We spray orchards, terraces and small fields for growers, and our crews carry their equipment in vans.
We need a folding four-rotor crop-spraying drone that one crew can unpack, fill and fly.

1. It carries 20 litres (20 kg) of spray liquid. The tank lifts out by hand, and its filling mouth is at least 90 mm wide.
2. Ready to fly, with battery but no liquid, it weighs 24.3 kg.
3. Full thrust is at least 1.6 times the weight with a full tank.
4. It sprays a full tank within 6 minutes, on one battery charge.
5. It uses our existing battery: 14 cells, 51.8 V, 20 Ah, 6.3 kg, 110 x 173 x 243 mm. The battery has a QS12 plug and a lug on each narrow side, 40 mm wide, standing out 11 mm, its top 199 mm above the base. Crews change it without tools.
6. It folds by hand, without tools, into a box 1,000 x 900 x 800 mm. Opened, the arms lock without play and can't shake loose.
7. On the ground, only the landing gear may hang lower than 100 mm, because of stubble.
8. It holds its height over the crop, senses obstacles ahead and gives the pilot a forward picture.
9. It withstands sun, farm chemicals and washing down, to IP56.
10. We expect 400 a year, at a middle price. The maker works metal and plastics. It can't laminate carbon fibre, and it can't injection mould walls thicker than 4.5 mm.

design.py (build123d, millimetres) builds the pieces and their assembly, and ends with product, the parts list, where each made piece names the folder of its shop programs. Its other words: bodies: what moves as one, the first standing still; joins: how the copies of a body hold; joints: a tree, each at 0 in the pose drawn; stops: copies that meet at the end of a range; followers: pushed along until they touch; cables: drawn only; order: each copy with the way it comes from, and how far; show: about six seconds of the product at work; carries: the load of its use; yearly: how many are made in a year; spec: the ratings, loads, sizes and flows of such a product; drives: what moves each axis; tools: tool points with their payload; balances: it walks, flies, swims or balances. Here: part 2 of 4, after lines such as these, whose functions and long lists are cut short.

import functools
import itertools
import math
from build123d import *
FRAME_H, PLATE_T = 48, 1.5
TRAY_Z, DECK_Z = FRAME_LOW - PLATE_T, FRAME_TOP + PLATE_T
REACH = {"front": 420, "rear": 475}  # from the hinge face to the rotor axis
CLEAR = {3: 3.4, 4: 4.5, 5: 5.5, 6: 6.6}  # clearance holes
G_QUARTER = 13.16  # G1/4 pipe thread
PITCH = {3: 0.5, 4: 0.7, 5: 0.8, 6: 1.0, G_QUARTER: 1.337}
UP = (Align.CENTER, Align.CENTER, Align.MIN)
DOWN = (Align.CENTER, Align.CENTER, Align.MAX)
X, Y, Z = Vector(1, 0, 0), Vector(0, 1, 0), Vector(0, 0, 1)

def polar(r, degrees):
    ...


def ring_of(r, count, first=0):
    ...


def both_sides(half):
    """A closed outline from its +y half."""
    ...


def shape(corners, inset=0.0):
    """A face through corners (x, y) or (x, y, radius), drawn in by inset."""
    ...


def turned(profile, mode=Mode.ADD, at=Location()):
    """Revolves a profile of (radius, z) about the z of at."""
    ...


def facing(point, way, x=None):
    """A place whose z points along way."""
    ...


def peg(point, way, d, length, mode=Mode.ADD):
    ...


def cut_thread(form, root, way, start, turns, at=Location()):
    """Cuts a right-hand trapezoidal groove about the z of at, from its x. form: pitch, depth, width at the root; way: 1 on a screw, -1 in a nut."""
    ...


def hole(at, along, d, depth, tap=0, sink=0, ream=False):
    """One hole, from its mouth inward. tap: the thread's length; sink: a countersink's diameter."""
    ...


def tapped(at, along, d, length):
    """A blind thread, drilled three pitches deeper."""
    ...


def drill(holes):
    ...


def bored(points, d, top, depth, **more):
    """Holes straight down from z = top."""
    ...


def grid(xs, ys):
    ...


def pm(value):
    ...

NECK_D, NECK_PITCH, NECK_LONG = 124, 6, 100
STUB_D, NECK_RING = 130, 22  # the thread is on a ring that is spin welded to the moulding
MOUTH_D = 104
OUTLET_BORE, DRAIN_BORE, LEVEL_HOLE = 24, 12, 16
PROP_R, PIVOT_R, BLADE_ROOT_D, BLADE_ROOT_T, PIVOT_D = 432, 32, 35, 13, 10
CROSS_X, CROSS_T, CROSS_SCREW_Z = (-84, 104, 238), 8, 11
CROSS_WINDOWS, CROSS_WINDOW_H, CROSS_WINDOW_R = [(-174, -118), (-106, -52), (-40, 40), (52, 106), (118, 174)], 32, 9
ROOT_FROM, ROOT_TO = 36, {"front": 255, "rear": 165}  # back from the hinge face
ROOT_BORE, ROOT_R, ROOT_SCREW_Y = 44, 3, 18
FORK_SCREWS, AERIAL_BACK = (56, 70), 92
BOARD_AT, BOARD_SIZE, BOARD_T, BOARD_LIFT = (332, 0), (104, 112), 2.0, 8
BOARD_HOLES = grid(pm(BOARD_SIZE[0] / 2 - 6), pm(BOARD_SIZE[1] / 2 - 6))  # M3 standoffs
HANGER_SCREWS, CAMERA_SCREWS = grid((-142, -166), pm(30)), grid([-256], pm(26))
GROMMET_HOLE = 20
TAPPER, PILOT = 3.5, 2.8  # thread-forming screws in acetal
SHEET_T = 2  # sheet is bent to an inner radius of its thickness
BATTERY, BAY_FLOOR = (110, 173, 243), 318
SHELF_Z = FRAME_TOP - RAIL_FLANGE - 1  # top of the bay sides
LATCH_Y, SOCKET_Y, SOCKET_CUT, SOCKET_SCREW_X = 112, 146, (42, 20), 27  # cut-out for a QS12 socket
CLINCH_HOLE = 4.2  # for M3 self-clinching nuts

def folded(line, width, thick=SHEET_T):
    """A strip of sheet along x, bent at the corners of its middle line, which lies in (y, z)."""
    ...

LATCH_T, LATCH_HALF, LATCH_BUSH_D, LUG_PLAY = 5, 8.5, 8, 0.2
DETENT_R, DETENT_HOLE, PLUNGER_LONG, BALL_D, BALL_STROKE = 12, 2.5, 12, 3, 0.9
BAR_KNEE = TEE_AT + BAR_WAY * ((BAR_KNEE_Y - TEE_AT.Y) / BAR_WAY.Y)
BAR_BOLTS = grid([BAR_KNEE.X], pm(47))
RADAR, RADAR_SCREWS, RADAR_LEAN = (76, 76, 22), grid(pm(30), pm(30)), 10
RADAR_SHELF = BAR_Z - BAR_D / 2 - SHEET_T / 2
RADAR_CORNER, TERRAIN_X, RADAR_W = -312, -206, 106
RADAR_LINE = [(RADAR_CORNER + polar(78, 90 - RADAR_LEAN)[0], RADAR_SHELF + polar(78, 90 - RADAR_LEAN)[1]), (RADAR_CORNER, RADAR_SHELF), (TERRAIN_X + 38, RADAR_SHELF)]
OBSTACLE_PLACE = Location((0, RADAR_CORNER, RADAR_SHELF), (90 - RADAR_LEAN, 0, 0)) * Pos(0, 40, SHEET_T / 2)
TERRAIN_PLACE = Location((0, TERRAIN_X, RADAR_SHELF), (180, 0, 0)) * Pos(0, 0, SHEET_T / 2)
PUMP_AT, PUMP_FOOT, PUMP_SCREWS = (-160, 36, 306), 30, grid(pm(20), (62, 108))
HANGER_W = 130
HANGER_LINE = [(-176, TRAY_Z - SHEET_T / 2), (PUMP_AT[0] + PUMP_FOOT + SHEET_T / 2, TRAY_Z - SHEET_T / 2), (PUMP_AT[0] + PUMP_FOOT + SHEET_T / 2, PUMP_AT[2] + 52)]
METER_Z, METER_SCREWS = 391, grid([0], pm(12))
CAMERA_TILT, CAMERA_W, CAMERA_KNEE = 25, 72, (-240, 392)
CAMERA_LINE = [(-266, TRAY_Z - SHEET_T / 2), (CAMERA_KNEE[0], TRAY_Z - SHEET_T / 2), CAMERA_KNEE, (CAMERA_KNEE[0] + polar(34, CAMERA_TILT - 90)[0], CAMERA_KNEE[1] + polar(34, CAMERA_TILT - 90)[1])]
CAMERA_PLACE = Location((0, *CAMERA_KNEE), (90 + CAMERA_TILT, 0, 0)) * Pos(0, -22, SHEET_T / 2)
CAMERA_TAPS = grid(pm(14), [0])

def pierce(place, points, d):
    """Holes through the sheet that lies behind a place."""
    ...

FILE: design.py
def make_radar_bracket():
    with BuildPart() as part:
        sweep(*folded(RADAR_LINE, RADAR_W))
        for place in (OBSTACLE_PLACE, TERRAIN_PLACE):
            pierce(place, RADAR_SCREWS, CLEAR[3])
            pierce(place, [(0, 0)], 44)
        pierce(Pos(0, 0, RADAR_SHELF + SHEET_T / 2), [(y, x) for x, y in BAR_BOLTS], CLEAR[4])
        for x in pm(RADAR_W / 2):  # it is as narrow as the radars, but for the ears under the crossbar
            for start, long in ((BAR_KNEE.X + 12, 120), (BAR_KNEE.X - 12, -80)):
                with Locations((x, start + long / 2, RADAR_SHELF)):
                    Box(RADAR_W - RADAR[0], abs(long), 200, mode=Mode.SUBTRACT)
    return part.part


def make_pump_hanger():
    wall = Location((0, PUMP_AT[0] + PUMP_FOOT, 0), (90, 0, 0))
    with BuildPart() as part:
        sweep(*folded(HANGER_LINE, HANGER_W))
        pierce(Pos(0, 0, TRAY_Z), [(y, x) for x, y in HANGER_SCREWS], CLEAR[4])
        pierce(wall, [(y + dy, PUMP_AT[2] + z) for y in pm(PUMP_AT[1]) for dy, z in PUMP_SCREWS], CLEAR[4])
        pierce(wall, [(y, METER_Z + z) for y, z in METER_SCREWS], CLEAR[3])
    return part.part


def make_camera_bracket():
    with BuildPart() as part:
        sweep(*folded(CAMERA_LINE, CAMERA_W))
        pierce(Pos(0, 0, TRAY_Z), [(y, x) for x, y in CAMERA_SCREWS], CLEAR[4])
        pierce(CAMERA_PLACE, CAMERA_TAPS, CLEAR[3])
        pierce(CAMERA_PLACE, [(0, 0)], 8)
    return part.part


# ---------------------------------------------------------------- folding hinge (drawn in the hinge's frame)
TUBE_D, TUBE_WALL, TUBE_FROM, TUBE_SHORT = 40, 1.5, 30, 58  # the tube ends so far short of the rotor axis
# The sleeve is a union nut: it screws onto the fork and draws the socket's cone, and with it the hinge's faces, home.
LOCK_D, LOCK_PITCH, LOCK_THREAD, LOCK_TRAVEL = 56, 4, (-36, -23.5), 64  # a greased trapezoidal thread on the fork
LOCK_FORM, LOCK_PLAY = (LOCK_PITCH, 1.3, 1.75), 0.2
FORK_ROOT, SLEEVE_ROOT = LOCK_D / 2 - LOCK_FORM[1], LOCK_D / 2 + LOCK_PLAY
FORK_GROOVE, SLEEVE_GROOVE = -41.6, -35.5  # where each groove starts; the flanks that pull lie together
CONE_FROM, CONE_TO = 24, 31  # the back of the socket's collar
PILOT_D, HOLLOW_D = 53, 36
RING_X, RING_BORE, RING_CORD, RING_GROOVE = 20.5, 49.5, 2, (49.6, 2.7)  # a greased O-ring, squeezed 12 %, resists vibration; the sleeve still needs a catch against turning back
PIN_Y, PIN_D, PIN_LONG, BUSH_D, BUSH_LONG = 18.5, 6, 26, 8, 6  # a hardened pin in two wrapped bushes, under the sleeve
KNUCKLE_R, KNUCKLE_FILLET, TONGUE_T, TONGUE_PLAY = PILOT_D / 2 - PIN_Y, 4.2, 16, 0.2
SADDLE_R, HINGE_BORE, HINGE_BORE_Y = 14, 21, -6.5  # folded, the leads lie round the tongue at three times their diameter
NOTCH_DEEP, NOTCH_Y, SLOT_DEEP, FORK_FLOOR, SOCKET_FLOOR = 17, 6.5, 22, -24, 19
SPIGOT_TO, BARREL_D, BARREL_TO, CROSS_PINS, CROSS_PIN_D = 78, 45, 89, (49, 77), 5
TUBE_SEAT = TUBE_D + 0.4  # the socket's bore takes stock tube and its epoxy
SLEEVE_NOSE_BORE = BARREL_D + 1.4  # it slides over the cross pins, whose ends may stand proud
SLEEVE_D, SLEEVE_FROM, SLEEVE_SHOULDER, SLEEVE_TO, SLEEVE_NOSE, SLEEVE_RELIEF = 60, -33, 27, 39, 52, (-21, -18)
FLUTES, FLUTE_R, FLUTE_DEEP, FLUTE_LONG = 10, 10.5, 1.5, 55
ALONG_X = Location(Plane.YZ)

# Turned profiles are (radius, place along the axis).
FORK_SPIGOT = [(ROOT_BORE / 2 - 0.84, -SPIGOT_TO), (ROOT_BORE / 2 - 0.04, -SPIGOT_TO + 0.8), (ROOT_BORE / 2 - 0.04, -ROOT_FROM), (LOCK_D / 2, -ROOT_FROM)]
FORK_NOSE = [(LOCK_D / 2, LOCK_THREAD[1]), (PILOT_D / 2, -SLOT_DEEP), (PILOT_D / 2, KNUCKLE_R)]
FORK_IN = [(HOLLOW_D / 2 + 0.5, -SPIGOT_TO), (HOLLOW_D / 2, -SPIGOT_TO + 0.5), (HOLLOW_D / 2, FORK_FLOOR)]
SOCKET_OUT = [(BARREL_D / 2 - 1, BARREL_TO), (BARREL_D / 2, BARREL_TO - 1), (BARREL_D / 2, CONE_TO), (PILOT_D / 2, CONE_FROM), (PILOT_D / 2, -SADDLE_R)]
SOCKET_IN = [(TUBE_SEAT / 2 + 0.5, BARREL_TO), (TUBE_SEAT / 2, BARREL_TO - 0.5), (TUBE_SEAT / 2, TUBE_FROM), (TUBE_D / 2 - TUBE_WALL, TUBE_FROM), (TUBE_D / 2 - TUBE_WALL, SOCKET_FLOOR)]
SLEEVE_OUT = [(SLEEVE_D / 2 - 0.8, SLEEVE_FROM), (SLEEVE_D / 2, SLEEVE_FROM + 0.8), (SLEEVE_D / 2, SLEEVE_SHOULDER), (SLEEVE_NOSE / 2, SLEEVE_TO)]
cone = lambda d: (d / 2, CONE_FROM + (CONE_TO - CONE_FROM) * (PILOT_D - d) / (PILOT_D - BARREL_D))
SLEEVE_CREST = SLEEVE_ROOT - LOCK_FORM[1]
SLEEVE_THREAD = [(SLEEVE_CREST, SLEEVE_FROM), (SLEEVE_CREST, SLEEVE_RELIEF[0]), *((SLEEVE_ROOT + 0.02, x) for x in SLEEVE_RELIEF)]
SLEEVE_BORE = [(SLEEVE_CREST, SLEEVE_RELIEF[1]), (PILOT_D / 2 + 0.05, SLEEVE_RELIEF[1] + 1.5), cone(PILOT_D + 0.1), cone(SLEEVE_NOSE_BORE), (SLEEVE_NOSE_BORE / 2, SLEEVE_TO)]


def past_knuckle(way):
    """In plan, what lies beyond the hinge face, less the knuckle. way: 1 for the fork, -1 for the socket."""
    r = KNUCKLE_R if way > 0 else SADDLE_R
    base = PIN_Y - math.sqrt((r + KNUCKLE_FILLET) ** 2 - KNUCKLE_FILLET**2)
    pin, centre = Vector(0, PIN_Y), Vector(way * KNUCKLE_FILLET, base)
    blend = pin + (centre - pin).normalized() * r
    top, start = Vector(0, PIN_Y + r), Vector(0, base)
    arc = lambda a, b, c, r: Edge.make_three_point_arc(a, c + ((a + b) / 2 - c).normalized() * r, b)
    corners = [top, Vector(0, 36), Vector(way * (r + 2), 36), Vector(way * (r + 2), -30), Vector(0, -30), start]
    return Face(Wire([arc(start, blend, centre, KNUCKLE_FILLET), arc(blend, top, pin, r), *(Edge.make_line(a, b) for a, b in zip(corners, corners[1:]))]))


def knuckle_notch(way):
    """In plan, the room that the other half's knuckle swings in."""
    return shape([(way * NOTCH_DEEP, NOTCH_Y), (way * NOTCH_DEEP, 30), (-way * NOTCH_DEEP, 30), (-way * NOTCH_DEEP, NOTCH_Y, KNUCKLE_FILLET)])


def fork_holes():
    screws = [hole((-back, 0, way * ROOT_BORE / 2), -way * Z, 4, 6, tap=6) for back in FORK_SCREWS for way in (1, -1)]
    return [*screws, hole((0, PIN_Y, PIN_LONG / 2), -Z, PIN_D, PIN_LONG, ream=True)]


def lead_way(floor, end):
    """The leads' way through a half of the hinge, from the floor of its hollow."""
    return [hole((floor, HINGE_BORE_Y, 0), X * math.copysign(1, end), HINGE_BORE, abs(end - floor))]


def make_hinge_fork():
    with BuildPart() as part:
        turned([*FORK_SPIGOT, *FORK_NOSE, (0, KNUCKLE_R), (0, FORK_FLOOR), *FORK_IN[::-1]], at=ALONG_X)
        extrude(past_knuckle(1), amount=30, both=True, mode=Mode.SUBTRACT)
        for way in (1, -1):
            extrude(Pos(0, 0, way * PIN_LONG / 2) * knuckle_notch(1), amount=way * 20, mode=Mode.SUBTRACT)
        with BuildSketch(Plane.XZ):
            RectangleRounded(2 * SLOT_DEEP, TONGUE_T + TONGUE_PLAY, KNUCKLE_FILLET)
        extrude(amount=-LOCK_D / 2, mode=Mode.SUBTRACT)
        drill(fork_holes() + lead_way(FORK_FLOOR, KNUCKLE_R))
        cut_thread(LOCK_FORM, FORK_ROOT, 1, FORK_GROOVE, 5, ALONG_X)
    return part.part


def cross_pin_holes():
    return [hole((x, BARREL_D / 2, 0), -Y, CROSS_PIN_D, BARREL_D) for x in CROSS_PINS]


def socket_holes():
    return [hole((0, PIN_Y, TONGUE_T / 2), -Z, BUSH_D, TONGUE_T, ream=True), *cross_pin_holes()]


def make_hinge_socket():
    with BuildPart() as part:
        turned([*SOCKET_OUT, (0, -SADDLE_R), (0, SOCKET_FLOOR), *SOCKET_IN[::-1]], at=ALONG_X)
        extrude(past_knuckle(-1), amount=30, both=True, mode=Mode.SUBTRACT)
        for way in (1, -1):
            extrude(Pos(0, 0, way * TONGUE_T / 2) * knuckle_notch(-1), amount=way * 25, mode=Mode.SUBTRACT)
            with Locations((0, 0, way * (TONGUE_T + 25) / 2)):  # only the tongue stands out of the face
                Box(NOTCH_DEEP, PILOT_D, 25, align=(Align.MAX, Align.CENTER, Align.CENTER), mode=Mode.SUBTRACT)
        with BuildSketch(Plane.YZ.offset(RING_X)):
            Circle(PILOT_D)
            Circle(RING_GROOVE[0] / 2, mode=Mode.SUBTRACT)
        extrude(amount=RING_GROOVE[1] / 2, both=True, mode=Mode.SUBTRACT)
        drill(socket_holes() + lead_way(SOCKET_FLOOR, -SADDLE_R))
    return part.part


def make_lock_sleeve():
    with BuildPart() as part:
        turned([*SLEEVE_OUT, *SLEEVE_BORE[::-1], *SLEEVE_THREAD[::-1]], at=ALONG_X)
        with BuildSketch(Plane.YZ.offset(SLEEVE_TO)):
            with PolarLocations(SLEEVE_D / 2 + FLUTE_R - FLUTE_DEEP, FLUTES):
                Circle(FLUTE_R)
        extrude(amount=-FLUTE_LONG, mode=Mode.SUBTRACT)
        cut_thread(LOCK_FORM, SLEEVE_ROOT, -1, SLEEVE_GROOVE, 4, ALONG_X)
    return part.part


def tube_holes(end):
    return [*cross_pin_holes(), hole((REACH[end] + POD_PIN_X, 0, TUBE_D / 2), -Z, CROSS_PIN_D, TUBE_D)]


def arm_tube(end):
    with BuildPart() as part:
        with BuildSketch(Plane.YZ.offset(TUBE_FROM)):
            Circle(TUBE_D / 2)
            Circle(TUBE_D / 2 - TUBE_WALL, mode=Mode.SUBTRACT)
        extrude(amount=REACH[end] - TUBE_SHORT - TUBE_FROM)
        drill(tube_holes(end))
    return part.part


def make_front_arm_tube():
    return arm_tube("front")


def make_rear_arm_tube():
    return arm_tube("rear")


HOSE_D, HOSE_DROP, CLIP_W, CLIP_WALL = 8, 39, 6, 2
CLIP_BACK = {"front": 230, "rear": 275}  # from the rotor axis
CLIP_SLIT, CLIP_BOLT = 1.5, 26.5  # slit and clamp screw
CLIP_GRIP = CLIP_SLIT + 2 * CLIP_WALL
CLIP_HOLE = hole((CLIP_GRIP / 2, -CLIP_BOLT, 0), -X, CLEAR[3], CLIP_GRIP)


def make_hose_clip():
    """A slit collar that a screw draws shut on the tube, with an eye for the hose under it. It lies about z = 0, the eye toward -y."""
    eye = HOSE_D / 2 + 0.3
    with BuildPart() as part:
        with BuildSketch() as band:
            Circle(TUBE_D / 2 + CLIP_WALL)
            Rectangle(CLIP_GRIP, CLIP_BOLT + 4, align=(Align.CENTER, Align.MAX))
            with Locations((CLIP_SLIT / 2, 0)):
                Rectangle(CLIP_WALL, HOSE_DROP, align=(Align.MIN, Align.MAX))
            Rectangle(CLIP_SLIT, HOSE_DROP, align=(Align.CENTER, Align.MAX), mode=Mode.SUBTRACT)
            with Locations((0, -HOSE_DROP)):
                Circle(eye + CLIP_WALL)
                Circle(eye, mode=Mode.SUBTRACT)
            Circle(TUBE_D / 2, mode=Mode.SUBTRACT)
        extrude(band.sketch, amount=CLIP_W / 2, both=True)
        drill([CLIP_HOLE])
    return part.part


# ---------------------------------------------------------------- motor pod (drawn about the rotor axis, at the arm's height)
POD_D, POD_WALL, POD_LOW, POD_TOP, POD_FLOOR = 98, 3, -22, 12, 4
POD_SEAT_D, POD_SEAT = 94, 2  # centres the motor base
POD_SCREWS, POD_BOSS_R, POD_SINK = ring_of(40.5, 4, 45), 5.5, (8, 6.5)
CLAMP_FROM, CLAMP_ROUND, CLAMP_R, CLAMP_GAP = -115, -82, 23, 0.5  # a split clamp for the 40 mm tube
EAR_Y, EAR_T, CAP_EAR_T = 31, 7, 4
CLAMP_SCREWS = grid((-106, -68), pm(27))
POD_PIN_X = -87  # a spring pin through cap, tube and pod sets the rotor axis upright and keeps it so
ROD_SCREWS, ROD_FLANGE_D, ROD_FLANGE_T = ring_of(15.5, 4, 45), 40, 4.5
TUBE_STOP = (4.5, 32, 8)
POD_CABLE, LAMP_X, LAMP_LEAD_X = (-3, 20), -61, -54
POD_DRAIN_X = 38  # lets out rain that comes in through the motor


def pod_holes():
    holes = [hole((x, y, POD_LOW), Z, CLEAR[4], POD_TOP - POD_LOW) for x, y in POD_SCREWS]
    holes += [hole((x, y, POD_LOW), Z, 3, POD_FLOOR, tap=POD_FLOOR) for x, y in ROD_SCREWS]
    holes += [hole((LAMP_LEAD_X, 0, POD_LOW), Z, 4, 12), hole((POD_DRAIN_X, 0, POD_LOW), Z, 4, POD_FLOOR), hole((POD_PIN_X, 0, POD_LOW), Z, CROSS_PIN_D, 3)]
    return holes + bored(CLAMP_SCREWS, 4, -CLAMP_GAP, EAR_T, tap=EAR_T)


def make_motor_pod():
    under_ear, neck = -CLAMP_GAP - EAR_T, CLAMP_R
    with BuildPart() as part:
        with BuildSketch(Plane.XY.offset(POD_LOW)) as plan:
            Circle(POD_D / 2)
            Rectangle(-CLAMP_FROM, 2 * neck, align=(Align.MAX, Align.CENTER))
            fillet([v for v in plan.vertices() if abs(abs(v.Y) - neck) < 0.01 and v.X > CLAMP_FROM + 1], 6.5)
        extrude(amount=POD_TOP - POD_LOW)
        with Locations((-TUBE_SHORT, 0, -CLAMP_GAP)):
            Box(70, 80, 30, align=(Align.MAX, Align.CENTER, Align.MIN), mode=Mode.SUBTRACT)
        with Locations((-TUBE_SHORT, 0, POD_TOP)):  # closes the tube's end
            Box(*TUBE_STOP, align=(Align.MIN, Align.CENTER, Align.MIN))
        ears = [(CLAMP_FROM, EAR_Y), (-TUBE_SHORT - 4, EAR_Y, 3), (-TUBE_SHORT - 4, neck, 4.2), (-TUBE_SHORT + 1, neck)]
        extrude(Pos(0, 0, under_ear) * shape(both_sides(ears)), amount=EAR_T)
        extrude(Plane.YZ.offset(CLAMP_FROM) * shape(pod_bevel(1)), amount=CLAMP_ROUND - CLAMP_FROM, mode=Mode.SUBTRACT)
        extrude(Plane.YZ.offset(CLAMP_FROM) * shape(pod_bevel(-1)), amount=CLAMP_ROUND - CLAMP_FROM, mode=Mode.SUBTRACT)
        peg((CLAMP_FROM, 0, 0), X, TUBE_D, -TUBE_SHORT - CLAMP_FROM, Mode.SUBTRACT)
        with BuildSketch(Plane.XY.offset(POD_TOP)) as room:
            Circle(POD_D / 2 - POD_WALL)
            with Locations(*POD_SCREWS):
                Circle(POD_BOSS_R + 0.5, mode=Mode.SUBTRACT)
            fillet([v for v in room.vertices() if min(abs(v.X), abs(v.Y)) > 10], 5.5)
        extrude(amount=POD_LOW + POD_FLOOR - POD_TOP, mode=Mode.SUBTRACT)
        peg((0, 0, POD_TOP), -Z, POD_SEAT_D, POD_SEAT, Mode.SUBTRACT)
        peg((-TUBE_SHORT, 0, POD_CABLE[0]), X, POD_CABLE[1], 20, Mode.SUBTRACT)
        for x, y in POD_SCREWS:
            peg((x, y, POD_LOW), Z, *POD_SINK, Mode.SUBTRACT)
        drill(pod_holes())
    return part.part


def pod_bevel(side):
    """The corner that is cut from under the clamp's mouth, in (y, z)."""
    return [(side * 11, POD_LOW - 1), (side * (CLAMP_R + 1), POD_LOW + CLAMP_R - 11), (side * (CLAMP_R + 1), POD_LOW - 1)]


CAP_FROM, CAP_TO = CLAMP_FROM, -TUBE_SHORT - 4


def cap_holes():
    return bored(CLAMP_SCREWS, CLEAR[4], CLAMP_GAP + CAP_EAR_T, CAP_EAR_T) + bored([(POD_PIN_X, 0)], CROSS_PIN_D, CLAMP_R, 4)


def make_clamp_cap():
    with BuildPart() as part:
        with BuildSketch(Plane.YZ.offset(CAP_FROM)):
            Circle(CLAMP_R)
            with Locations((0, CLAMP_GAP)):
                Rectangle(2 * EAR_Y, CAP_EAR_T, align=(Align.CENTER, Align.MIN))
                Rectangle(2 * EAR_Y, 30, align=(Align.CENTER, Align.MAX), mode=Mode.SUBTRACT)
            Circle(TUBE_D / 2, mode=Mode.SUBTRACT)
        extrude(amount=CAP_TO - CAP_FROM)
        drill(cap_holes())
    return part.part


# ---------------------------------------------------------------- motor, 96 x 16 stator
MOTOR_D, MOTOR_TOP, YOKE_LOW, YOKE_WALL = 104, 56, 18, 1.5
BEARING, BEARING_Z = (12, 28, 8), (15, 38)  # 6001
BEARING_TOP = BEARING_Z[1] + BEARING[2]
BASE_TOP, STEM_D, STEM_TOP, STATOR_Z, STATOR_H, STATOR_D = 15, 34, 48, 26, 16, 96
CIRCLIP_GROOVE = (29.4, 1.3)  # DIN 472, 28 mm
BELL_LOW, BELL_RIM, HUB_D, BELL_BOSS = 52.5, 53.5, 17, (40, 49)
SKIRT_WALL, YOKE_PRESS = 2, 0.08  # the yoke is pressed 7.5 mm onto the bell's skirt, with retaining compound
SHAFT_HEAD = (18, 2.5)
PROP_SCREWS = ring_of(15.5, 4, 45)  # 4 x M3 on 31 mm
VENTS, VENT_R, VENT_LONG, VENT_W = 16, 36.5, 19, 6
PHASE_HOLES, PHASE_BUSH = [polar(40, a) for a in (-20, 0, 20)], (8, 5.5)  # a bushed hole for each phase lead: outside, bore
BASE_LOW, RIM_GAP = POD_TOP - POD_SEAT, 0.2  # the base seats on the pod's bosses, where its screws pull, and clears the rim

BASE_OUT = [(STEM_D / 2 - 0.55, STEM_TOP), (STEM_D / 2 - 0.05, STEM_TOP - 0.5), (STEM_D / 2 - 0.05, STATOR_Z), (STEM_D / 2 + 2, STATOR_Z), (STEM_D / 2 + 2, BASE_TOP + 2), (STEM_D / 2 + 4, BASE_TOP), (POD_D / 2 + 0.5, BASE_TOP), (POD_D / 2 + 1, BASE_TOP - 0.5), (POD_D / 2 + 1, POD_TOP + RIM_GAP)]
BASE_OUT += [(POD_SEAT_D / 2 - 0.05, POD_TOP + RIM_GAP), (POD_SEAT_D / 2 - 0.05, BASE_LOW + 0.5), (POD_SEAT_D / 2 - 0.55, BASE_LOW)]
BASE_IN = [(35, BASE_LOW), (33.5, POD_TOP), (BEARING[1] / 2 + 0.4, POD_TOP), (BEARING[1] / 2, POD_TOP + 0.4), (BEARING[1] / 2, BEARING_TOP), (BEARING[1] / 2 - 1.5, BEARING_TOP), (BEARING[1] / 2 - 1.5, STEM_TOP)]
YOKE_IN_R = MOTOR_D / 2 - YOKE_WALL
BELL_OUT = [(YOKE_IN_R - 0.3, BEARING_TOP), (YOKE_IN_R + YOKE_PRESS / 2, BEARING_TOP + 0.8), (YOKE_IN_R + YOKE_PRESS / 2, BELL_RIM), (MOTOR_D / 2, BELL_RIM), (MOTOR_D / 2, MOTOR_TOP - 1), (MOTOR_D / 2 - 1, MOTOR_TOP)]
BELL_RECESS = [(HUB_D / 2, BEARING_TOP), (HUB_D / 2, BELL_BOSS[1]), (BELL_BOSS[0] / 2, BELL_BOSS[1]), (BELL_BOSS[0] / 2, BELL_LOW), (YOKE_IN_R - SKIRT_WALL, BELL_LOW), (YOKE_IN_R - SKIRT_WALL, BEARING_TOP)]
BELL_IN = [(BEARING[0] / 2 + 0.8, MOTOR_TOP), (BEARING[0] / 2, MOTOR_TOP - 0.8), (BEARING[0] / 2, BEARING_TOP)]
SHAFT_LOW = BEARING_Z[0] + 0.3
SHAFT_OUT = [(BEARING[0] / 2 - 0.5, SHAFT_LOW), (BEARING[0] / 2, SHAFT_LOW + 0.5), (BEARING[0] / 2, BEARING_TOP + 0.5), (BEARING[0] / 2 + 0.015, BEARING_TOP + 1), (BEARING[0] / 2 + 0.015, MOTOR_TOP - 0.6), (BEARING[0] / 2 + 0.6, MOTOR_TOP), (SHAFT_HEAD[0] / 2 - 0.02, MOTOR_TOP), (SHAFT_HEAD[0] / 2 - 0.02, MOTOR_TOP + SHAFT_HEAD[1] - 0.5), (SHAFT_HEAD[0] / 2 - 0.52, MOTOR_TOP + SHAFT_HEAD[1])]
SPACERS = {"outer": (BEARING[1] - 0.1, BEARING[1] - 3.5), "inner": (16, BEARING[0] + 0.1)}  # outside, bore
SPACER_H = BEARING_Z[1] - BEARING_Z[0] - BEARING[2]
RETAINER = (17, 2.5)


def base_holes():
    return bored(POD_SCREWS, 4, BASE_TOP, BASE_TOP - BASE_LOW, tap=BASE_TOP - BASE_LOW) + bored(PHASE_HOLES, PHASE_BUSH[0], BASE_TOP, BASE_TOP - BASE_LOW)


def make_motor_base():
    d, wide = CIRCLIP_GROOVE
    with BuildPart() as part:
        turned([*BASE_OUT, *BASE_IN])
        peg((0, 0, BEARING_Z[0]), -Z, d, wide, Mode.SUBTRACT)
        drill(base_holes())
    return part.part


def bell_holes():
    return bored(PROP_SCREWS, 3, MOTOR_TOP, MOTOR_TOP - BELL_BOSS[1], tap=MOTOR_TOP - BELL_BOSS[1])


def make_motor_bell():
    with BuildPart() as part:
        turned([*BELL_RECESS, *BELL_OUT, *BELL_IN])
        with BuildSketch(Plane.XY.offset(MOTOR_TOP)):
            with PolarLocations(VENT_R, VENTS):
                SlotOverall(VENT_LONG, VENT_W)
        extrude(amount=BELL_LOW - MOTOR_TOP, mode=Mode.SUBTRACT)
        drill(bell_holes())
    return part.part


def sleeve(outside, bore, high, low=0.0):
    with BuildPart() as part:
        turned([(bore / 2, low), (outside / 2, low), (outside / 2, low + high), (bore / 2, low + high)])
    return part.part


def make_rotor_yoke():
    return sleeve(MOTOR_D, 2 * YOKE_IN_R, BELL_RIM - YOKE_LOW, YOKE_LOW)


def shaft_holes():
    return [tapped((0, 0, SHAFT_LOW), Z, 5, 11)]


def make_motor_shaft():
    with BuildPart() as part:
        turned([(0, SHAFT_LOW), *SHAFT_OUT, (0, SHAFT_OUT[-1][1])])
        drill(shaft_holes())
    return part.part


def make_outer_spacer():
    return sleeve(*SPACERS["outer"], SPACER_H)


def make_inner_spacer():
    return sleeve(*SPACERS["inner"], SPACER_H)


def make_shaft_retainer():
    return sleeve(RETAINER[0], CLEAR[5], RETAINER[1])


# ---------------------------------------------------------------- propeller clamp (each plate lies on z = 0)
HUB_T, HUB_TOP_T, WASHER_T, WASHER_D = 5.5, 4, 1, 30
BLADE_WAVE, WAVE_SEAT = (21.6, 17.8, 0.3, 1.2), (22, 0.7)  # a wave washer, 2.1 high when free, lies in the cover and sets the blade's friction
HUB_GAP = BLADE_ROOT_T + 2 * WASHER_T + BLADE_WAVE[3] - WAVE_SEAT[1]
HUB_TOP = HUB_T + HUB_GAP + HUB_TOP_T
HUB_PLAN = both_sides([(PIVOT_R + 14, 12.5, 11), (12, 19, 30), (-12, 19, 30), (-PIVOT_R - 14, 12.5, 11)])
HUB_BLOCK = (28, 31, 3)
PIVOTS = grid(pm(PIVOT_R), [0])
# The pivot is a flanged sleeve nut, pressed into the hub from below and fitted in the cover: it takes the blade's pull in double shear, and its screw bears on steel.
PIVOT_FLANGE = (13, 1.5)
PIVOT_OUT = [(PIVOT_D / 2 - 0.5, HUB_TOP), (PIVOT_D / 2 - 0.025, HUB_TOP - 0.5), (PIVOT_D / 2 - 0.025, HUB_T + 0.5), (PIVOT_D / 2 + 0.02, HUB_T), (PIVOT_D / 2 + 0.02, PIVOT_FLANGE[1]), (PIVOT_FLANGE[0] / 2 - 0.2, PIVOT_FLANGE[1]), (PIVOT_FLANGE[0] / 2 - 0.2, 0.1)]
PIVOT_TAPPED, PIVOT_WASHER = 12, (12, 6.4, 1.6)


def hub_holes():
    flanges = [hole((x, y, 0), Z, *PIVOT_FLANGE) | {"flat": True} for x, y in PIVOTS]
    return bored(PROP_SCREWS, CLEAR[3], HUB_T + HUB_GAP, HUB_T + HUB_GAP) + bored(PIVOTS, PIVOT_D, HUB_T, HUB_T, ream=True) + flanges


def make_prop_hub():
    with BuildPart() as part:
        extrude(shape(HUB_PLAN), amount=HUB_T)
        with BuildSketch(Plane.XY.offset(HUB_T)):
            RectangleRounded(*HUB_BLOCK)
        extrude(amount=HUB_GAP)
        Cylinder(SHAFT_HEAD[0] / 2 + 0.05, HUB_T + HUB_GAP, align=UP, mode=Mode.SUBTRACT)
        drill(hub_holes())
    return part.part


def hub_cover_holes():
    """The cover is drawn upside down."""
    seats = [h | {"flat": True} for h in bored(PIVOTS, WAVE_SEAT[0], HUB_TOP_T, WAVE_SEAT[1])]
    return [*bored(PROP_SCREWS, CLEAR[3], HUB_TOP_T, HUB_TOP_T), *bored(PIVOTS, PIVOT_D, HUB_TOP_T, HUB_TOP_T, ream=True), *bored([(0, 0)], 18, HUB_TOP_T, HUB_TOP_T), *seats]


def make_prop_cover():
    with BuildPart() as part:
        extrude(shape(HUB_PLAN), amount=HUB_TOP_T)
        drill(hub_cover_holes())
    return part.part


def make_pivot_bush():
    core, low = (6 - PITCH[6]) / 2, PIVOT_OUT[-1][1]
    with BuildPart() as part:
        turned([*PIVOT_OUT, (core, low), (core, HUB_TOP - PIVOT_TAPPED), (3, HUB_TOP - PIVOT_TAPPED), (3, HUB_TOP)])
    return part.part


def make_blade_washer():
    return sleeve(WASHER_D, PIVOT_D + 0.3, WASHER_T)


# ---------------------------------------------------------------- drop rod and nozzle (heights from the arm's axis)
ROD_D, ROD_WALL, ROD_TOP, ROD_LOW = 16, 1, -40, -200
ROD_BOLT = hole((0, ROD_D / 2, ROD_LOW + 9), -Y, CLEAR[3], ROD_D)
ROD_SOCKET_D, ROD_SOCKET_LOW = 21, -94
FOOT_D, FOOT_LOW, PORT_Z, PORT_FLAT, NOZZLE_THREAD = 20, -226, -209, 9, (10, 1, 10)  # M10 x 1
# Port and adjustable stud are to ISO 6149: the O-ring lies on the stud's neck, in the port's cone, and the jam nut shuts it in
SEAT_D, SEAT_DEEP, SEAT_ANGLE, NOZZLE_RING = 11.1, 1.6, 12, (8.1, 1.6)
STUD_NECK_D, STUD_NECK, STUD_BORE, STUD_TOP = 8.4, (FOOT_LOW - 1, FOOT_LOW + 2.4), 4.5, FOOT_LOW + 8.5
NOZZLE_TOP, NOZZLE_SEAT, NOZZLE_TIP, VALVE_Z = -232, -292, -310, -252
JAM_NUT = (16, 5)  # across flats, high
ROD_SOCKET_OUT = [(ROD_SOCKET_D / 2 - 1, ROD_SOCKET_LOW), (ROD_SOCKET_D / 2, ROD_SOCKET_LOW + 1), (ROD_SOCKET_D / 2, POD_LOW - ROD_FLANGE_T - 1), (ROD_SOCKET_D / 2 + 1, POD_LOW - ROD_FLANGE_T), (ROD_FLANGE_D / 2, POD_LOW - ROD_FLANGE_T), (ROD_FLANGE_D / 2, POD_LOW)]
ROD_SOCKET_IN = [(ROD_D / 2 + 0.5, ROD_SOCKET_LOW), (ROD_D / 2 + 0.1, ROD_SOCKET_LOW + 0.4), (ROD_D / 2 + 0.1, ROD_TOP), (ROD_D / 2 - ROD_WALL, ROD_TOP), (ROD_D / 2 - ROD_WALL, POD_LOW)]
ROD_FOOT_OUT = [(ROD_D / 2 - ROD_WALL - 0.6, ROD_LOW + 18), (ROD_D / 2 - ROD_WALL - 0.1, ROD_LOW + 17.5), (ROD_D / 2 - ROD_WALL - 0.1, ROD_LOW), (FOOT_D / 2 - 0.5, ROD_LOW), (FOOT_D / 2, ROD_LOW - 0.5), (FOOT_D / 2, FOOT_LOW + 0.5), (FOOT_D / 2 - 0.5, FOOT_LOW)]


def rod_socket_holes():
    return bored(ROD_SCREWS, CLEAR[3], POD_LOW, ROD_FLANGE_T)


def make_rod_socket():
    with BuildPart() as part:
        turned([*ROD_SOCKET_OUT, *ROD_SOCKET_IN[::-1]])
        drill(rod_socket_holes())
    return part.part


def make_drop_rod():
    with BuildPart() as part:
        add(sleeve(ROD_D, ROD_D - 2 * ROD_WALL, ROD_TOP - ROD_LOW, ROD_LOW))
        drill([ROD_BOLT])
    return part.part


FOOT_WAY_TOP = PORT_Z + 3.5  # where the passage ends


def rod_foot_holes():
    return [hole((-PORT_FLAT, 0, PORT_Z), X, 6, PORT_FLAT - 3, tap=PORT_FLAT - 3)]


def ring_seat(d):
    """The port's cone, and its chamfer down to the diameter d."""
    r, z = SEAT_D / 2 - SEAT_DEEP * math.tan(math.radians(SEAT_ANGLE)), FOOT_LOW + SEAT_DEEP
    return [(SEAT_D / 2, FOOT_LOW), (r, z), (d / 2, z + r - d / 2)]


def make_rod_foot():
    d, pitch, long = NOZZLE_THREAD
    core, top = (d - pitch) / 2, FOOT_WAY_TOP
    with BuildPart() as part:
        turned([(0, ROD_FOOT_OUT[0][1]), *ROD_FOOT_OUT, *ring_seat(d), (d / 2, FOOT_LOW + long), (core, FOOT_LOW + long), (core, top), (0, top + 0.6 * core)])
        peg((-PORT_FLAT, 0, PORT_Z), -X, 13, 3, Mode.SUBTRACT)
        drill([*rod_foot_holes(), ROD_BOLT])
    return part.part


# ---------------------------------------------------------------- tank closures (each drawn from its seat, z = 0)
CAP_D, CAP_H, CAP_WALL, CAP_RIBS, GASKET_T, GASKET_FIT = 129, 25, 3, 8, 2.5, 2
VENT_HOLE, CAP_CROWN, CAP_BOSS, CAP_RINGS = 8, 2.5, 3, (22, 37)
OUTLET_THREAD, DRAIN_THREAD, WELD_T = (48, 2, 32), (24, 2, 22), 3  # diameter, pitch, end of the neck
OUTLET_D, OUTLET_BODY, OUTLET_FLAT, OUTLET_PORT, OUTLET_WAY = 54, 18, 25, -9, 210  # the port is in the welded neck, so it always points to its hose
BOWL_D, BOWL_LOW = 62, -38
DRAIN_D, FITTING_H, TANK_FOOT_D = 36, 58, 24  # the tank stands on feet and drain caps, 6 mm under its plumbing
VENT_Z = GASKET_FIT + CAP_WALL + CAP_CROWN + CAP_BOSS
# The filler's thread runs right through the ring, so the cap always reaches its gasket, and is off in two turns
NECK_FORM, NECK_PLAY = (NECK_PITCH, 2.1, 2.6), 0.3
NECK_ROOT, CAP_ROOT = NECK_D / 2 - NECK_FORM[1], NECK_D / 2 + NECK_PLAY
CAP_CREST, CAP_BAND, CAP_RELIEF = CAP_ROOT - NECK_FORM[1], (-13, -4), 0.6
NECK_GROOVE, CAP_GROOVE = -28.5, -19.4  # where each groove starts


def tank_cap(bore):
    """bore: its inside, from the gasket's seat down to the plain skirt that sets it square."""
    top, low, r = GASKET_FIT + CAP_WALL, GASKET_FIT + CAP_WALL - CAP_H, CAP_D / 2
    roof = top + CAP_CROWN
    rings = [corner for at in reversed(CAP_RINGS) for corner in ((at + 1.2, roof), (at + 0.5, roof + 0.8), (at - 0.5, roof + 0.8), (at - 1.2, roof))]
    outside = [(r, low), (r - 0.5, top, 2.5), (52, top, 1.5), (50, roof, 1.5), *rings, (13, roof, 1), (11, VENT_Z, 1), (VENT_HOLE / 2, VENT_Z)]
    inside = [(VENT_HOLE / 2, VENT_Z - CAP_WALL), (9, VENT_Z - CAP_WALL, 1), (11, roof - CAP_WALL, 1), (48.5, roof - CAP_WALL, 1.5), (50.5, GASKET_FIT, 1.5), *bore, (CAP_ROOT + 0.05, CAP_BAND[0]), (CAP_ROOT + 0.25, low)]
    with BuildPart() as part:
        for k in range(CAP_RIBS):
            loft([Rot(0, 0, 360 * k / CAP_RIBS) * Pos(0, 0, z) * shape(both_sides([(r + out, half, 0.6), (r - 2, half)])) for z, out, half in ((low, 2.5, 1.1), (top - 3, 1.6, 0.85))], ruled=True)
        turned([*outside, *inside])
    return part.part


def make_tank_cap():
    low, high = CAP_BAND
    with BuildPart() as part:
        add(tank_cap([(CAP_CREST, GASKET_FIT), (CAP_CREST, CAP_RELIEF), (CAP_ROOT, CAP_RELIEF), (CAP_ROOT, high), (CAP_CREST, high), (CAP_CREST, low)]))
        cut_thread(NECK_FORM, CAP_ROOT - 0.02, -1, CAP_GROOVE, 3)
    return part.part


FILLER_RING = [(NECK_D / 2 - 1.4, 0), (NECK_D / 2, -1.4), (NECK_D / 2, -NECK_RING)]


def make_filler_neck():
    with BuildPart() as part:
        turned([(MOUTH_D / 2, 0), *FILLER_RING, (MOUTH_D / 2, -NECK_RING)])
        cut_thread(NECK_FORM, NECK_ROOT, 1, NECK_GROOVE, 6)
    return part.part


def make_cap_gasket():
    return sleeve(2 * CAP_CREST + 0.2, MOUTH_D + 6, GASKET_T)


def neck_profile(thread, flange, body):
    d, pitch, long = thread
    return [(d / 2 - 1.4, -long), (d / 2, -long + 1.4), (d / 2, -body - 4), (d / 2 - 1.5, -body - 4), (d / 2 - 1.5, -body), (flange / 2, -body), (flange / 2, 0)]


def weld_neck(thread, flange, body, bore):
    with BuildPart() as part:
        turned([(bore / 2, -thread[2]), *neck_profile(thread, flange, body), (bore / 2, 0)])
    return part.part


def outlet_holes():
    deep = OUTLET_FLAT - OUTLET_BORE / 2 + 2
    return [hole((OUTLET_FLAT, 0, OUTLET_PORT), -X, G_QUARTER, deep, tap=deep)]


def make_outlet_neck():
    with BuildPart() as part:
        add(weld_neck(OUTLET_THREAD, OUTLET_D, OUTLET_BODY, OUTLET_BORE))
        with Locations((OUTLET_FLAT, 0, 0)):  # the valve's O-ring seals on this flat
            Box(5, OUTLET_D, 2 * OUTLET_BODY, align=(Align.MIN, Align.CENTER, Align.CENTER), mode=Mode.SUBTRACT)
        drill(outlet_holes())
    return part.part


def make_drain_neck():
    return weld_neck(DRAIN_THREAD, DRAIN_D, WELD_T, DRAIN_BORE)


SEAL_T, SEAL_FIT = 2.5, 2


def cup_profiles(thread, body, outside, low, room, floor):
    """Outside and inside of a cup that screws onto a neck and squeezes a flat seal against its end."""
    d, top, seat = thread[0], -body - 1, -thread[2] - SEAL_FIT
    inside = [(d / 2, top), (d / 2, seat + 4), (d / 2 + 0.2, seat + 4), (d / 2 + 0.2, seat), (room / 2, seat), (room / 2, low + floor)]
    return [(outside / 2 - 0.5, top), (outside / 2, top - 0.5), (outside / 2, low + 1.5), (outside / 2 - 1.5, low)], inside


BOWL = cup_profiles(OUTLET_THREAD, OUTLET_BODY, BOWL_D, BOWL_LOW, 25, 3)
DRAIN_CAP = cup_profiles(DRAIN_THREAD, WELD_T, DRAIN_D, -FITTING_H, 18, 5)


def cup(outside, inside):
    with BuildPart() as part:
        turned([*outside, (0, outside[-1][1]), (0, inside[-1][1]), *inside[::-1]])
    return part.part


def make_outlet_bowl():
    return cup(*BOWL)


def make_drain_cap():
    return cup(*DRAIN_CAP)


TANK_FOOT_OUT = [(TANK_FOOT_D / 2 - 0.5, 0), (TANK_FOOT_D / 2, -0.5), (TANK_FOOT_D / 2, -FITTING_H + 1.5), (TANK_FOOT_D / 2 - 1.5, -FITTING_H)]
TANK_FOOT_BORE = (16, 52)


def make_tank_foot():
    d, deep = TANK_FOOT_BORE
    return cup(TANK_FOOT_OUT, [(d / 2, 0), (d / 2, -deep)])

def make_distribution_board():
    with BuildPart() as part:
        with BuildSketch():
            RectangleRounded(*BOARD_SIZE, 4)
            with Locations(*BOARD_HOLES):
                Circle(1.6, mode=Mode.SUBTRACT)
            with Locations(*BATTERY_PADS.values()):
                Circle(BATTERY_EYE / 2, mode=Mode.SUBTRACT)
            for points, (pitch, d) in ((MOTOR_SOCKETS, MOTOR_PINS), (SMALL_SOCKETS, SMALL_PINS)):
                with Locations(*points.values()), GridLocations(0, pitch, 1, 2):
                    Circle(d / 2, mode=Mode.SUBTRACT)
        extrude(amount=BOARD_T)
    return part.part


# ---------------------------------------------------------------- standard parts
HEADS = {"Button": ("ISO7380", {3: (5.7, 1.65, 2), 4: (7.6, 2.2, 2.5), 5: (9.5, 2.75, 3)}), "Cap": ("ISO4762", {3: (5.5, 3, 2.5), 4: (7, 4, 3), 5: (8.5, 5, 4), 6: (10, 6, 5)})}  # across, high, key
LOCKNUTS = {3: (5.5, 2.4, 4), 4: (7, 3.2, 5)}  # across flats, height of the hexagon and in all


def make_screw(kind, d, long):
    across, high, key = HEADS[kind][1][d]
    head = [(across / 2, 0.15 * high), (0.45 * across, 0.45 * high), (0.32 * across, 0.85 * high), (0.62 * key, high)] if kind == "Button" else [(across / 2, 0.9 * high), (0.45 * across, high)]
    with BuildPart() as part:
        turned([(0, -long), (0.38 * d, -long), (d / 2, 0.12 * d - long), (d / 2, 0), (across / 2, 0), *head, (0, high)])
        with BuildSketch(Plane.XY.offset(high)):
            RegularPolygon(key / 2, 6, major_radius=False)
        extrude(amount=-0.55 * high, mode=Mode.SUBTRACT)
    return part.part


def make_tapping_screw():
    with BuildPart() as part:
        turned([(0, -13), (0.35, -13), (TAPPER / 2, -10.2), (TAPPER / 2, 0), (3.3, 0), (3.3, 1.7), (2.2, 2.9), (0, 2.9)])
        with Locations(Pos(0, 0, 2.9), Location((0, 0, 2.9), (0, 0, 90))):
            Box(3.6, 0.8, 1.5, align=DOWN, mode=Mode.SUBTRACT)
    return part.part


def hexagon(flats, high, bore):
    with BuildSketch() as section:
        RegularPolygon(flats / 2, 6, major_radius=False)
        Circle(bore / 2, mode=Mode.SUBTRACT)
    return Solid.extrude(section.sketch.face(), Z * high)


def make_locknut(d):
    flats, high, whole = LOCKNUTS[d]
    with BuildPart() as part:
        add(hexagon(flats, high, d))
        turned([(d / 2, high), (0.47 * flats, high), (0.4 * flats, whole), (d / 2, whole)])
    return part.part


def make_circlip():
    with BuildPart() as part:
        with BuildSketch():
            Circle(CIRCLIP_GROOVE[0] / 2)
            Circle(12.3, mode=Mode.SUBTRACT)
            Rectangle(5, 20, align=(Align.CENTER, Align.MIN), mode=Mode.SUBTRACT)
        extrude(amount=-1.2)
    return part.part


def spindle(*profile):
    with BuildPart() as part:
        turned(profile)
    return part.part


def make_grommet():
    r, lip = GROMMET_HOLE / 2, GROMMET_HOLE / 2 + 2.5
    return spindle((7.5, -2), (lip, -2, 0.8), (lip, 0, 0.8), (r, 0), (r, PLATE_T), (lip, PLATE_T, 0.8), (lip, PLATE_T + 2, 0.8), (7.5, PLATE_T + 2))


def make_edge_guard():
    """Lines a cross member's outer window, where the harness passes."""
    wide, wall, lip = CROSS_WINDOWS[-1][1] - CROSS_WINDOWS[-1][0], 1.5, 2
    with BuildPart() as part:
        for out, half, mode in ((lip, CROSS_T / 2 + wall, Mode.ADD), (lip + 1, CROSS_T / 2, Mode.SUBTRACT), (0, CROSS_T / 2, Mode.ADD), (-wall, CROSS_T, Mode.SUBTRACT)):
            with BuildSketch():
                RectangleRounded(wide + 2 * out, CROSS_WINDOW_H + 2 * out, CROSS_WINDOW_R + out)
            extrude(amount=half, both=True, mode=mode)
    return part.part


def make_o_ring(bore, cord):
    with BuildPart() as part:
        Torus((bore + cord) / 2, cord / 2)
    return part.part


def make_wave_washer(outside, bore, thick, high):
    wave = (high - thick) / 2
    rim = lambda d: Edge.make_spline([(*polar(d / 2, a), wave + polar(wave, 3 * a)[0]) for a in range(0, 360, 10)], periodic=True)
    with BuildPart() as part:
        extrude(Face.make_surface_from_curves(rim(bore), rim(outside)), amount=thick, dir=(0, 0, 1))
    return part.part


def make_spring_pin(d, long):
    return spindle((0.3 * d, 0), (0.4 * d, 0), (d / 2, 0.8), (d / 2, long - 0.8), (0.4 * d, long), (0.3 * d, long))


def make_plunger_body():
    """Its nose lies on z = 0, toward -z."""
    with BuildPart() as part:
        turned([(BALL_D / 2 + 0.05, 0), (2.1, 0), (2.5, 0.4), (2.5, PLUNGER_LONG - 0.4), (2.1, PLUNGER_LONG), (0, PLUNGER_LONG), (0, 7.4), (BALL_D / 2 + 0.05, 7.4)])
        with Locations((0, 0, PLUNGER_LONG)):
            Box(6, 0.8, 0.9, align=DOWN, mode=Mode.SUBTRACT)
    return part.part


def make_phase_bush():
    (d, bore), long = PHASE_BUSH, BASE_TOP - BASE_LOW
    return spindle((bore / 2, -long), (d / 2 - 0.3, -long), (d / 2, 0.5 - long), (d / 2, 0), (d / 2 + 1, 0), (d / 2 + 1, 1), (bore / 2, 1, 0.6))


def make_clinch_nut():
    return spindle((1.5, -0.9), (CLINCH_HOLE / 2, -0.9), (CLINCH_HOLE / 2, 0), (3.15, 0), (3.15, 1.5), (1.5, 1.5))


P_CLIP_T, P_CLIP_W, P_CLIP_SCREW, P_CLIP_END = 1.2, 10, 12, 17


def make_p_clip():
    """Drawn shut: its legs lie on z = 0 and the hose runs along y."""
    with BuildPart() as part:
        with BuildSketch(Plane.XZ):
            Rectangle(P_CLIP_END, 2 * P_CLIP_T, align=Align.MIN)
            with Locations((0, HOSE_D / 2 + P_CLIP_T - 0.05)):
                Circle(HOSE_D / 2 + P_CLIP_T - 0.1)
                Circle(HOSE_D / 2, mode=Mode.SUBTRACT)
        extrude(amount=P_CLIP_W / 2, both=True)
        drill(bored([(P_CLIP_SCREW, 0)], 4.4, 2 * P_CLIP_T, 2 * P_CLIP_T))
    return part.part


# ---------------------------------------------------------------- bought units, to their catalogue sizes
def unit(size, radius, holes=(), edge=1.0):
    """A boxed unit that stands on z = 0."""
    with BuildPart() as part:
        with BuildSketch():
            RectangleRounded(size[0], size[1], radius)
        extrude(amount=size[2])
        chamfer(part.faces().sort_by(Axis.Z)[-1].edges(), edge)
        if holes:
            drill(holes)
    return part.part


def unit_taps(points, d=3, deep=6):
    return [hole((x, y, 0), Z, d, deep, tap=deep) for x, y in points]


def threads_of(holes):
    return [{"male": False, "d": h["d"], "pitch": PITCH[h["d"]], "from": h["at"], "to": h["at"] + h["along"] * h["tap"]} for h in holes if h["tap"]]


def thread(male, d, pitch, start, end):
    return {"male": male, "d": d, "pitch": pitch, "from": list(start), "to": list(end)}


SLOTS, POLES, AIR_GAP, COIL_END = 36, 40, 0.5, 4.5


def make_stator():
    with BuildPart() as part:
        with BuildSketch(Plane.XY.offset(STATOR_Z)):
            Circle(STATOR_D / 2)
            with PolarLocations(42, SLOTS, start_angle=180 / SLOTS):
                Rectangle(14, 1.6, mode=Mode.SUBTRACT)
            with PolarLocations(26, 6):
                Circle(5.5, mode=Mode.SUBTRACT)
            Circle(STEM_D / 2, mode=Mode.SUBTRACT)
        extrude(amount=STATOR_H)
    return part.part


def make_winding():
    """The coil ends on both faces of the stack, and the turns in its slots."""
    with BuildPart() as part:
        with BuildSketch(Plane.XY.offset(STATOR_Z - COIL_END), Plane.XY.offset(STATOR_Z + STATOR_H)):
            with PolarLocations(40.5, SLOTS):
                Rectangle(11, 5.2)
            Circle(37)
            Circle(33.5, mode=Mode.SUBTRACT)
        extrude(amount=COIL_END)
        with BuildSketch(Plane.XY.offset(STATOR_Z)):
            with PolarLocations(40.5, SLOTS, start_angle=180 / SLOTS):
                Rectangle(10, 1.5)
        extrude(amount=STATOR_H)
    return part.part


def make_magnet_ring():
    inside = STATOR_D / 2 + AIR_GAP
    with BuildPart() as part:
        with BuildSketch(Plane.XY.offset(STATOR_Z - 1)):
            Circle(YOKE_IN_R - 0.05)
            Circle(inside, mode=Mode.SUBTRACT)
            with PolarLocations(inside, POLES):
                Rectangle(2.4, 1.2, mode=Mode.SUBTRACT)
        extrude(amount=STATOR_H + 2)
    return part.part


ESC, LAMP = (54, 62, 19), (20, 26, 9)
CONTROLLER, DAMPER_T, REGULATOR, RECEIVER, SATELLITE = (72, 52, 18), 3, (40, 54, 14), (36, 50, 12), (56, 14)
PUMP_D, PUMP_HEAD, PUMP_H, PUMP_PORT = 52, 36, 123, (38, 14)
PUMP_TAPS = [hole((PUMP_FOOT, y, z), -X, 4, 6, tap=6) for y, z in PUMP_SCREWS]
METER, CAMERA = (44, 36, 24), (112, 34, 30)
METER_PORT = (11, 26, 12)
SUCTION_D, MANIFOLD_OUT, MANIFOLD_MOUTH = 12, 16, 62


def make_controller_damper():
    with BuildPart() as part:
        with BuildSketch():
            RectangleRounded(CONTROLLER[0] - 4, CONTROLLER[1] - 4, 4)
        extrude(amount=DAMPER_T)
    return part.part


def make_pump():
    port, port_z = PUMP_PORT
    with BuildPart() as part:
        with BuildSketch():
            RectangleRounded(PUMP_D, PUMP_D, 12)
        extrude(amount=PUMP_HEAD)
        turned([(0, PUMP_HEAD), (24, PUMP_HEAD), (24, PUMP_H - 2), (22, PUMP_H), (0, PUMP_H)])
        for a in range(75, 300, 30):
            with Locations(Rot(0, 0, a) * Pos(24, 0, 52)):
                Box(4, 3, 64, align=UP)
        with Locations((PUMP_FOOT, 0, 55)):
            Box(12, PUMP_D - 2, 60, align=(Align.MAX, Align.CENTER, Align.MIN))
        for way, d in ((1, 12), (-1, 15)):
            peg((0, 0, port_z), way * X, d, port)
        peg((-port, 0, port_z), X, 10.5, port, Mode.SUBTRACT)
        peg((port, 0, port_z), -X, HOSE_D, port, Mode.SUBTRACT)
        turned([(0, 26), (13, 26), (13, 40), (4.03, 40), (4.03, 56), (15.5, 56), (15.5, 100), (4.03, 100), (4.03, PUMP_H), (0, PUMP_H)], Mode.SUBTRACT)
        drill(PUMP_TAPS)
    return part.part


def make_pump_rotor():
    with BuildPart() as part:
        turned([(0, 30), (4, 30), (4, 56.05), (15, 56.05), (15, 99.95), (4, 99.95), (4, PUMP_H - 1), (0, PUMP_H - 1)])
        peg((1.5, 0, 29), Z, 20, 8)  # the eccentric that works the diaphragm
    return part.part


def make_suction_tee():
    """Along y, with a stem for each pump's inlet and its mouth on the left."""
    with BuildPart() as part:
        peg((0, -MANIFOLD_MOUTH, 0), Y, 17, MANIFOLD_MOUTH + PUMP_AT[1] + 9)
        for y in pm(PUMP_AT[1]):
            peg((0, y, 0), X, 15, MANIFOLD_OUT)
            peg((0, y, 0), X, 10.5, MANIFOLD_OUT + 9)
        for y in pm(PUMP_AT[1]):
            peg((0, y, 0), X, 8, MANIFOLD_OUT + 9, Mode.SUBTRACT)
        peg((0, -MANIFOLD_MOUTH, 0), Y, SUCTION_D, MANIFOLD_MOUTH + PUMP_AT[1] + 6, Mode.SUBTRACT)
    return part.part


def make_flow_meter():
    across, reach, high = METER_PORT
    with BuildPart() as part:
        add(unit(METER, 6, unit_taps(METER_SCREWS, deep=6)))
        for x in pm(across):
            peg((x, -reach, high + 2), Y, 12, 2 * reach)
            peg((x, -reach, high + 2), Y, HOSE_D, 2 * reach, Mode.SUBTRACT)
            peg((x, 0, METER[2]), Z, 18, 3)
    return part.part


def make_camera():
    with BuildPart() as part:
        with BuildSketch():
            SlotOverall(CAMERA[0], CAMERA[1])
            RectangleRounded(56, CAMERA[1] + 6, 8)
        extrude(amount=CAMERA[2])
        for x, d, deep in ((-38, 22, -1.5), (38, 22, -1.5), (0, 22, 4)):
            peg((x, 0, CAMERA[2]), Z * deep, d, abs(deep), Mode.ADD if deep > 0 else Mode.SUBTRACT)
        peg((0, 0, CAMERA[2] + 4), -Z, 12, 1.5, Mode.SUBTRACT)
        drill(unit_taps(CAMERA_TAPS))
    return part.part


def make_radar():
    with BuildPart() as part:
        add(unit(RADAR, 6, unit_taps(RADAR_SCREWS), 1.5))
        with BuildSketch(Plane.XY.offset(RADAR[2])):
            RectangleRounded(RADAR[0] - 12, RADAR[1] - 12, 3)
        extrude(amount=-0.8, mode=Mode.SUBTRACT)
    return part.part


AERIAL_LONG = 123


def make_aerial():
    return spindle((0, 6), (2, 6), (2, 0), (5, 0), (5, -22), (4.2, -24), (3.8, 1 - AERIAL_LONG), (2.8, -AERIAL_LONG), (0, -AERIAL_LONG))


BATTERY_LUG, BATTERY_GRIP = (40, 11, 8), (22, 328)


def make_battery():
    w, long, high = BATTERY
    with BuildPart() as part:
        with BuildSketch():
            RectangleRounded(w - 3, long - 3, 4)
        extrude(amount=high)
        for z, band in ((0, 38), (high - 46, 46)):  # the end caps
            with BuildSketch(Plane.XY.offset(z)):
                RectangleRounded(w, long, 4)
            extrude(amount=band)
        with Locations(*grid(pm(w / 2 - 7), pm(long / 2 - 7))):
            Box(13, 13, high, align=UP)
        with Locations((0, 0, high)):
            add(unit((w - 12, long - 12, 9), 8, edge=4))
        with Locations((0, 0, SHELF_Z - LUG_PLAY - BAY_FLOOR)):
            Box(BATTERY_LUG[0], long + 2 * BATTERY_LUG[1], BATTERY_LUG[2], align=DOWN)
        for side in (1, -1):
            extrude(Plane.YZ * shape([(side * 74, high + 5), (side * 60, high + 58), (side * 48, high + 58), (side * 56, high + 5)]), amount=BATTERY_GRIP[0] / 2 + 2, both=True)
            peg((0, side * 54, high + 58), -Z, 6, 8, Mode.SUBTRACT)
    return part.part


def make_battery_handle():
    low, (wide, top) = BATTERY[2] + 58, BATTERY_GRIP
    with BuildPart() as part:
        extrude(Plane.YZ * shape([(60, low), (48, top, 18), (-48, top, 18), (-60, low)]), amount=wide / 2, both=True)
        extrude(Plane.YZ * shape([(48, low), (40, top - 10, 10), (-40, top - 10, 10), (-48, low)]), amount=wide, both=True, mode=Mode.SUBTRACT)
        for y in pm(54):
            peg((0, y, low), -Z, 6, 8)
    return part.part


def socket_taps():
    return [hole((x, 0, 3), -Z, CLEAR[3], 3) for x in pm(SOCKET_SCREW_X)]


SOCKET_HIGH, SOCKET_DEEP, PLUG, POLE_D, POLE_X = 15, 26, (44, 22, 36), 12, 10


def make_battery_socket():
    with BuildPart() as part:
        with BuildSketch():
            RectangleRounded(2 * SOCKET_SCREW_X + 10, SOCKET_CUT[1] + 4, 4)
        extrude(amount=3)
        with BuildSketch(Plane.XY.offset(-SOCKET_DEEP)):
            RectangleRounded(SOCKET_CUT[0] - 0.6, SOCKET_CUT[1] - 0.6, 3)
        extrude(amount=SOCKET_DEEP + SOCKET_HIGH)
        for x, d in ((-POLE_X, POLE_D - 0.9), (POLE_X, POLE_D + 0.1)):
            peg((x, 0, SOCKET_HIGH), -Z, d, 18, Mode.SUBTRACT)
        drill(socket_taps())
    return part.part


def make_battery_plug():
    with BuildPart() as part:
        add(unit(PLUG, 8, edge=3))
        for x, d in ((-POLE_X, POLE_D - 1), (POLE_X, POLE_D)):
            peg((x, 0, 0), -Z, d, 17)
    return part.part


MOTOR_PINS, SMALL_PINS, BATTERY_EYE = (14, 5), (4, 1.6), 7  # pitch and hole
MOTOR_PLUG_D, MOTOR_PLUG_LONG, MOTOR_PLUG_Z, SMALL_PLUG = 12, 28, 8, (10, 15)


def make_motor_connector():
    """A socket that lies on the board, with a round plug for each pole toward -x; each is slim enough to be drawn through the arm."""
    pitch, d = MOTOR_PINS[0], MOTOR_PLUG_D
    with BuildPart() as part:
        add(unit((14, pitch + d + 1, MOTOR_PLUG_Z + d / 2 + 1), 2))
        for y in pm(pitch / 2):
            turned([(0, 0), (d / 2 - 1, 0), (d / 2 - 1, 9), (d / 2, 9), (d / 2, 19), (4, MOTOR_PLUG_LONG), (0, MOTOR_PLUG_LONG)], at=facing((0, y, MOTOR_PLUG_Z), -X))
        for y in pm(pitch / 2):
            peg((0, y, 0), -Z, MOTOR_PINS[1] - 0.3, 3)
    return part.part


def make_small_connector():
    d, high = SMALL_PLUG
    with BuildPart() as part:
        turned([(0, 0), (d / 2 - 0.5, 0), (d / 2 - 0.5, 4), (d / 2, 4), (d / 2, 10), (3, high), (0, high)])
        for y in pm(SMALL_PINS[0] / 2):
            peg((0, y, 0), -Z, SMALL_PINS[1] - 0.3, 3)
    return part.part


def push_in(*ways, long=19):
    """Body of a push-in fitting for 8 mm hose, with a mouth toward each way."""
    with BuildPart() as part:
        for way in ways:
            turned([(0, -4), (5, -4), (5, 3), (7, 5), (7, long - 3), (5.5, long - 3), (5.5, long - 1.2), (7, long - 1.2), (7, long), (0, long)], at=facing((0, 0, 0), way))
        for way in ways:
            turned([(0, -2), (2.9, -2), (2.9, 7), (HOSE_D / 2, 7), (HOSE_D / 2, long), (0, long)], Mode.SUBTRACT, facing((0, 0, 0), way))
    return part.part


ELBOW_OUT, TEE_EAR, FITTING_D = 13, 11, 14


def make_hose_tee():
    with BuildPart() as part:
        add(push_in(X, -X))
        with Locations((0, -1, 0)):
            Box(11, 17, 12)
        turned([(0, 7), (5, 7), (7, 9), (7, 16), (5.5, 16), (5.5, 17.8), (7, 17.8), (7, 19), (0, 19)], at=facing((0, 0, 0), Y))
        with Locations((0, -TEE_EAR, 0)):
            Cylinder(4.6, FITTING_D)
        peg((-10, 0, 0), X, 5.8, 20, Mode.SUBTRACT)
        peg((0, 0, 0), Y, 5, 10, Mode.SUBTRACT)
        peg((0, 9, 0), Y, HOSE_D, 10, Mode.SUBTRACT)
        drill(bored([(0, -TEE_EAR)], CLEAR[4], FITTING_D / 2, FITTING_D))
    return part.part


def make_elbow():
    """Its thread points to -z from the face that seats; the hose comes in along -x."""
    with BuildPart() as part:
        with Locations((0, 0, ELBOW_OUT)):
            add(push_in(X))
        add(hexagon(10, 4, 3))
        turned([(0, -5), (3, -5), (3, 0), (4.5, 0), (4.5, ELBOW_OUT - 2), (0, ELBOW_OUT - 2)])
        peg((0, 0, -5), Z, 3.4, 5 + ELBOW_OUT, Mode.SUBTRACT)
    return part.part


# The usual quarter-turn nozzle: two lugs of the body stop the cap, whose slot holds the tip's flats, so the fan always stands square to the drip valve.
CAP_TOP, CAP_LOW, CAP_FLOOR = NOZZLE_SEAT + 16, NOZZLE_TIP + 4, NOZZLE_SEAT - 4
SPIGOT_R, LUG_D, LUG_Z, TIP_R, TIP_FLATS = 10, 4, NOZZLE_SEAT + 9, 6.2, 10
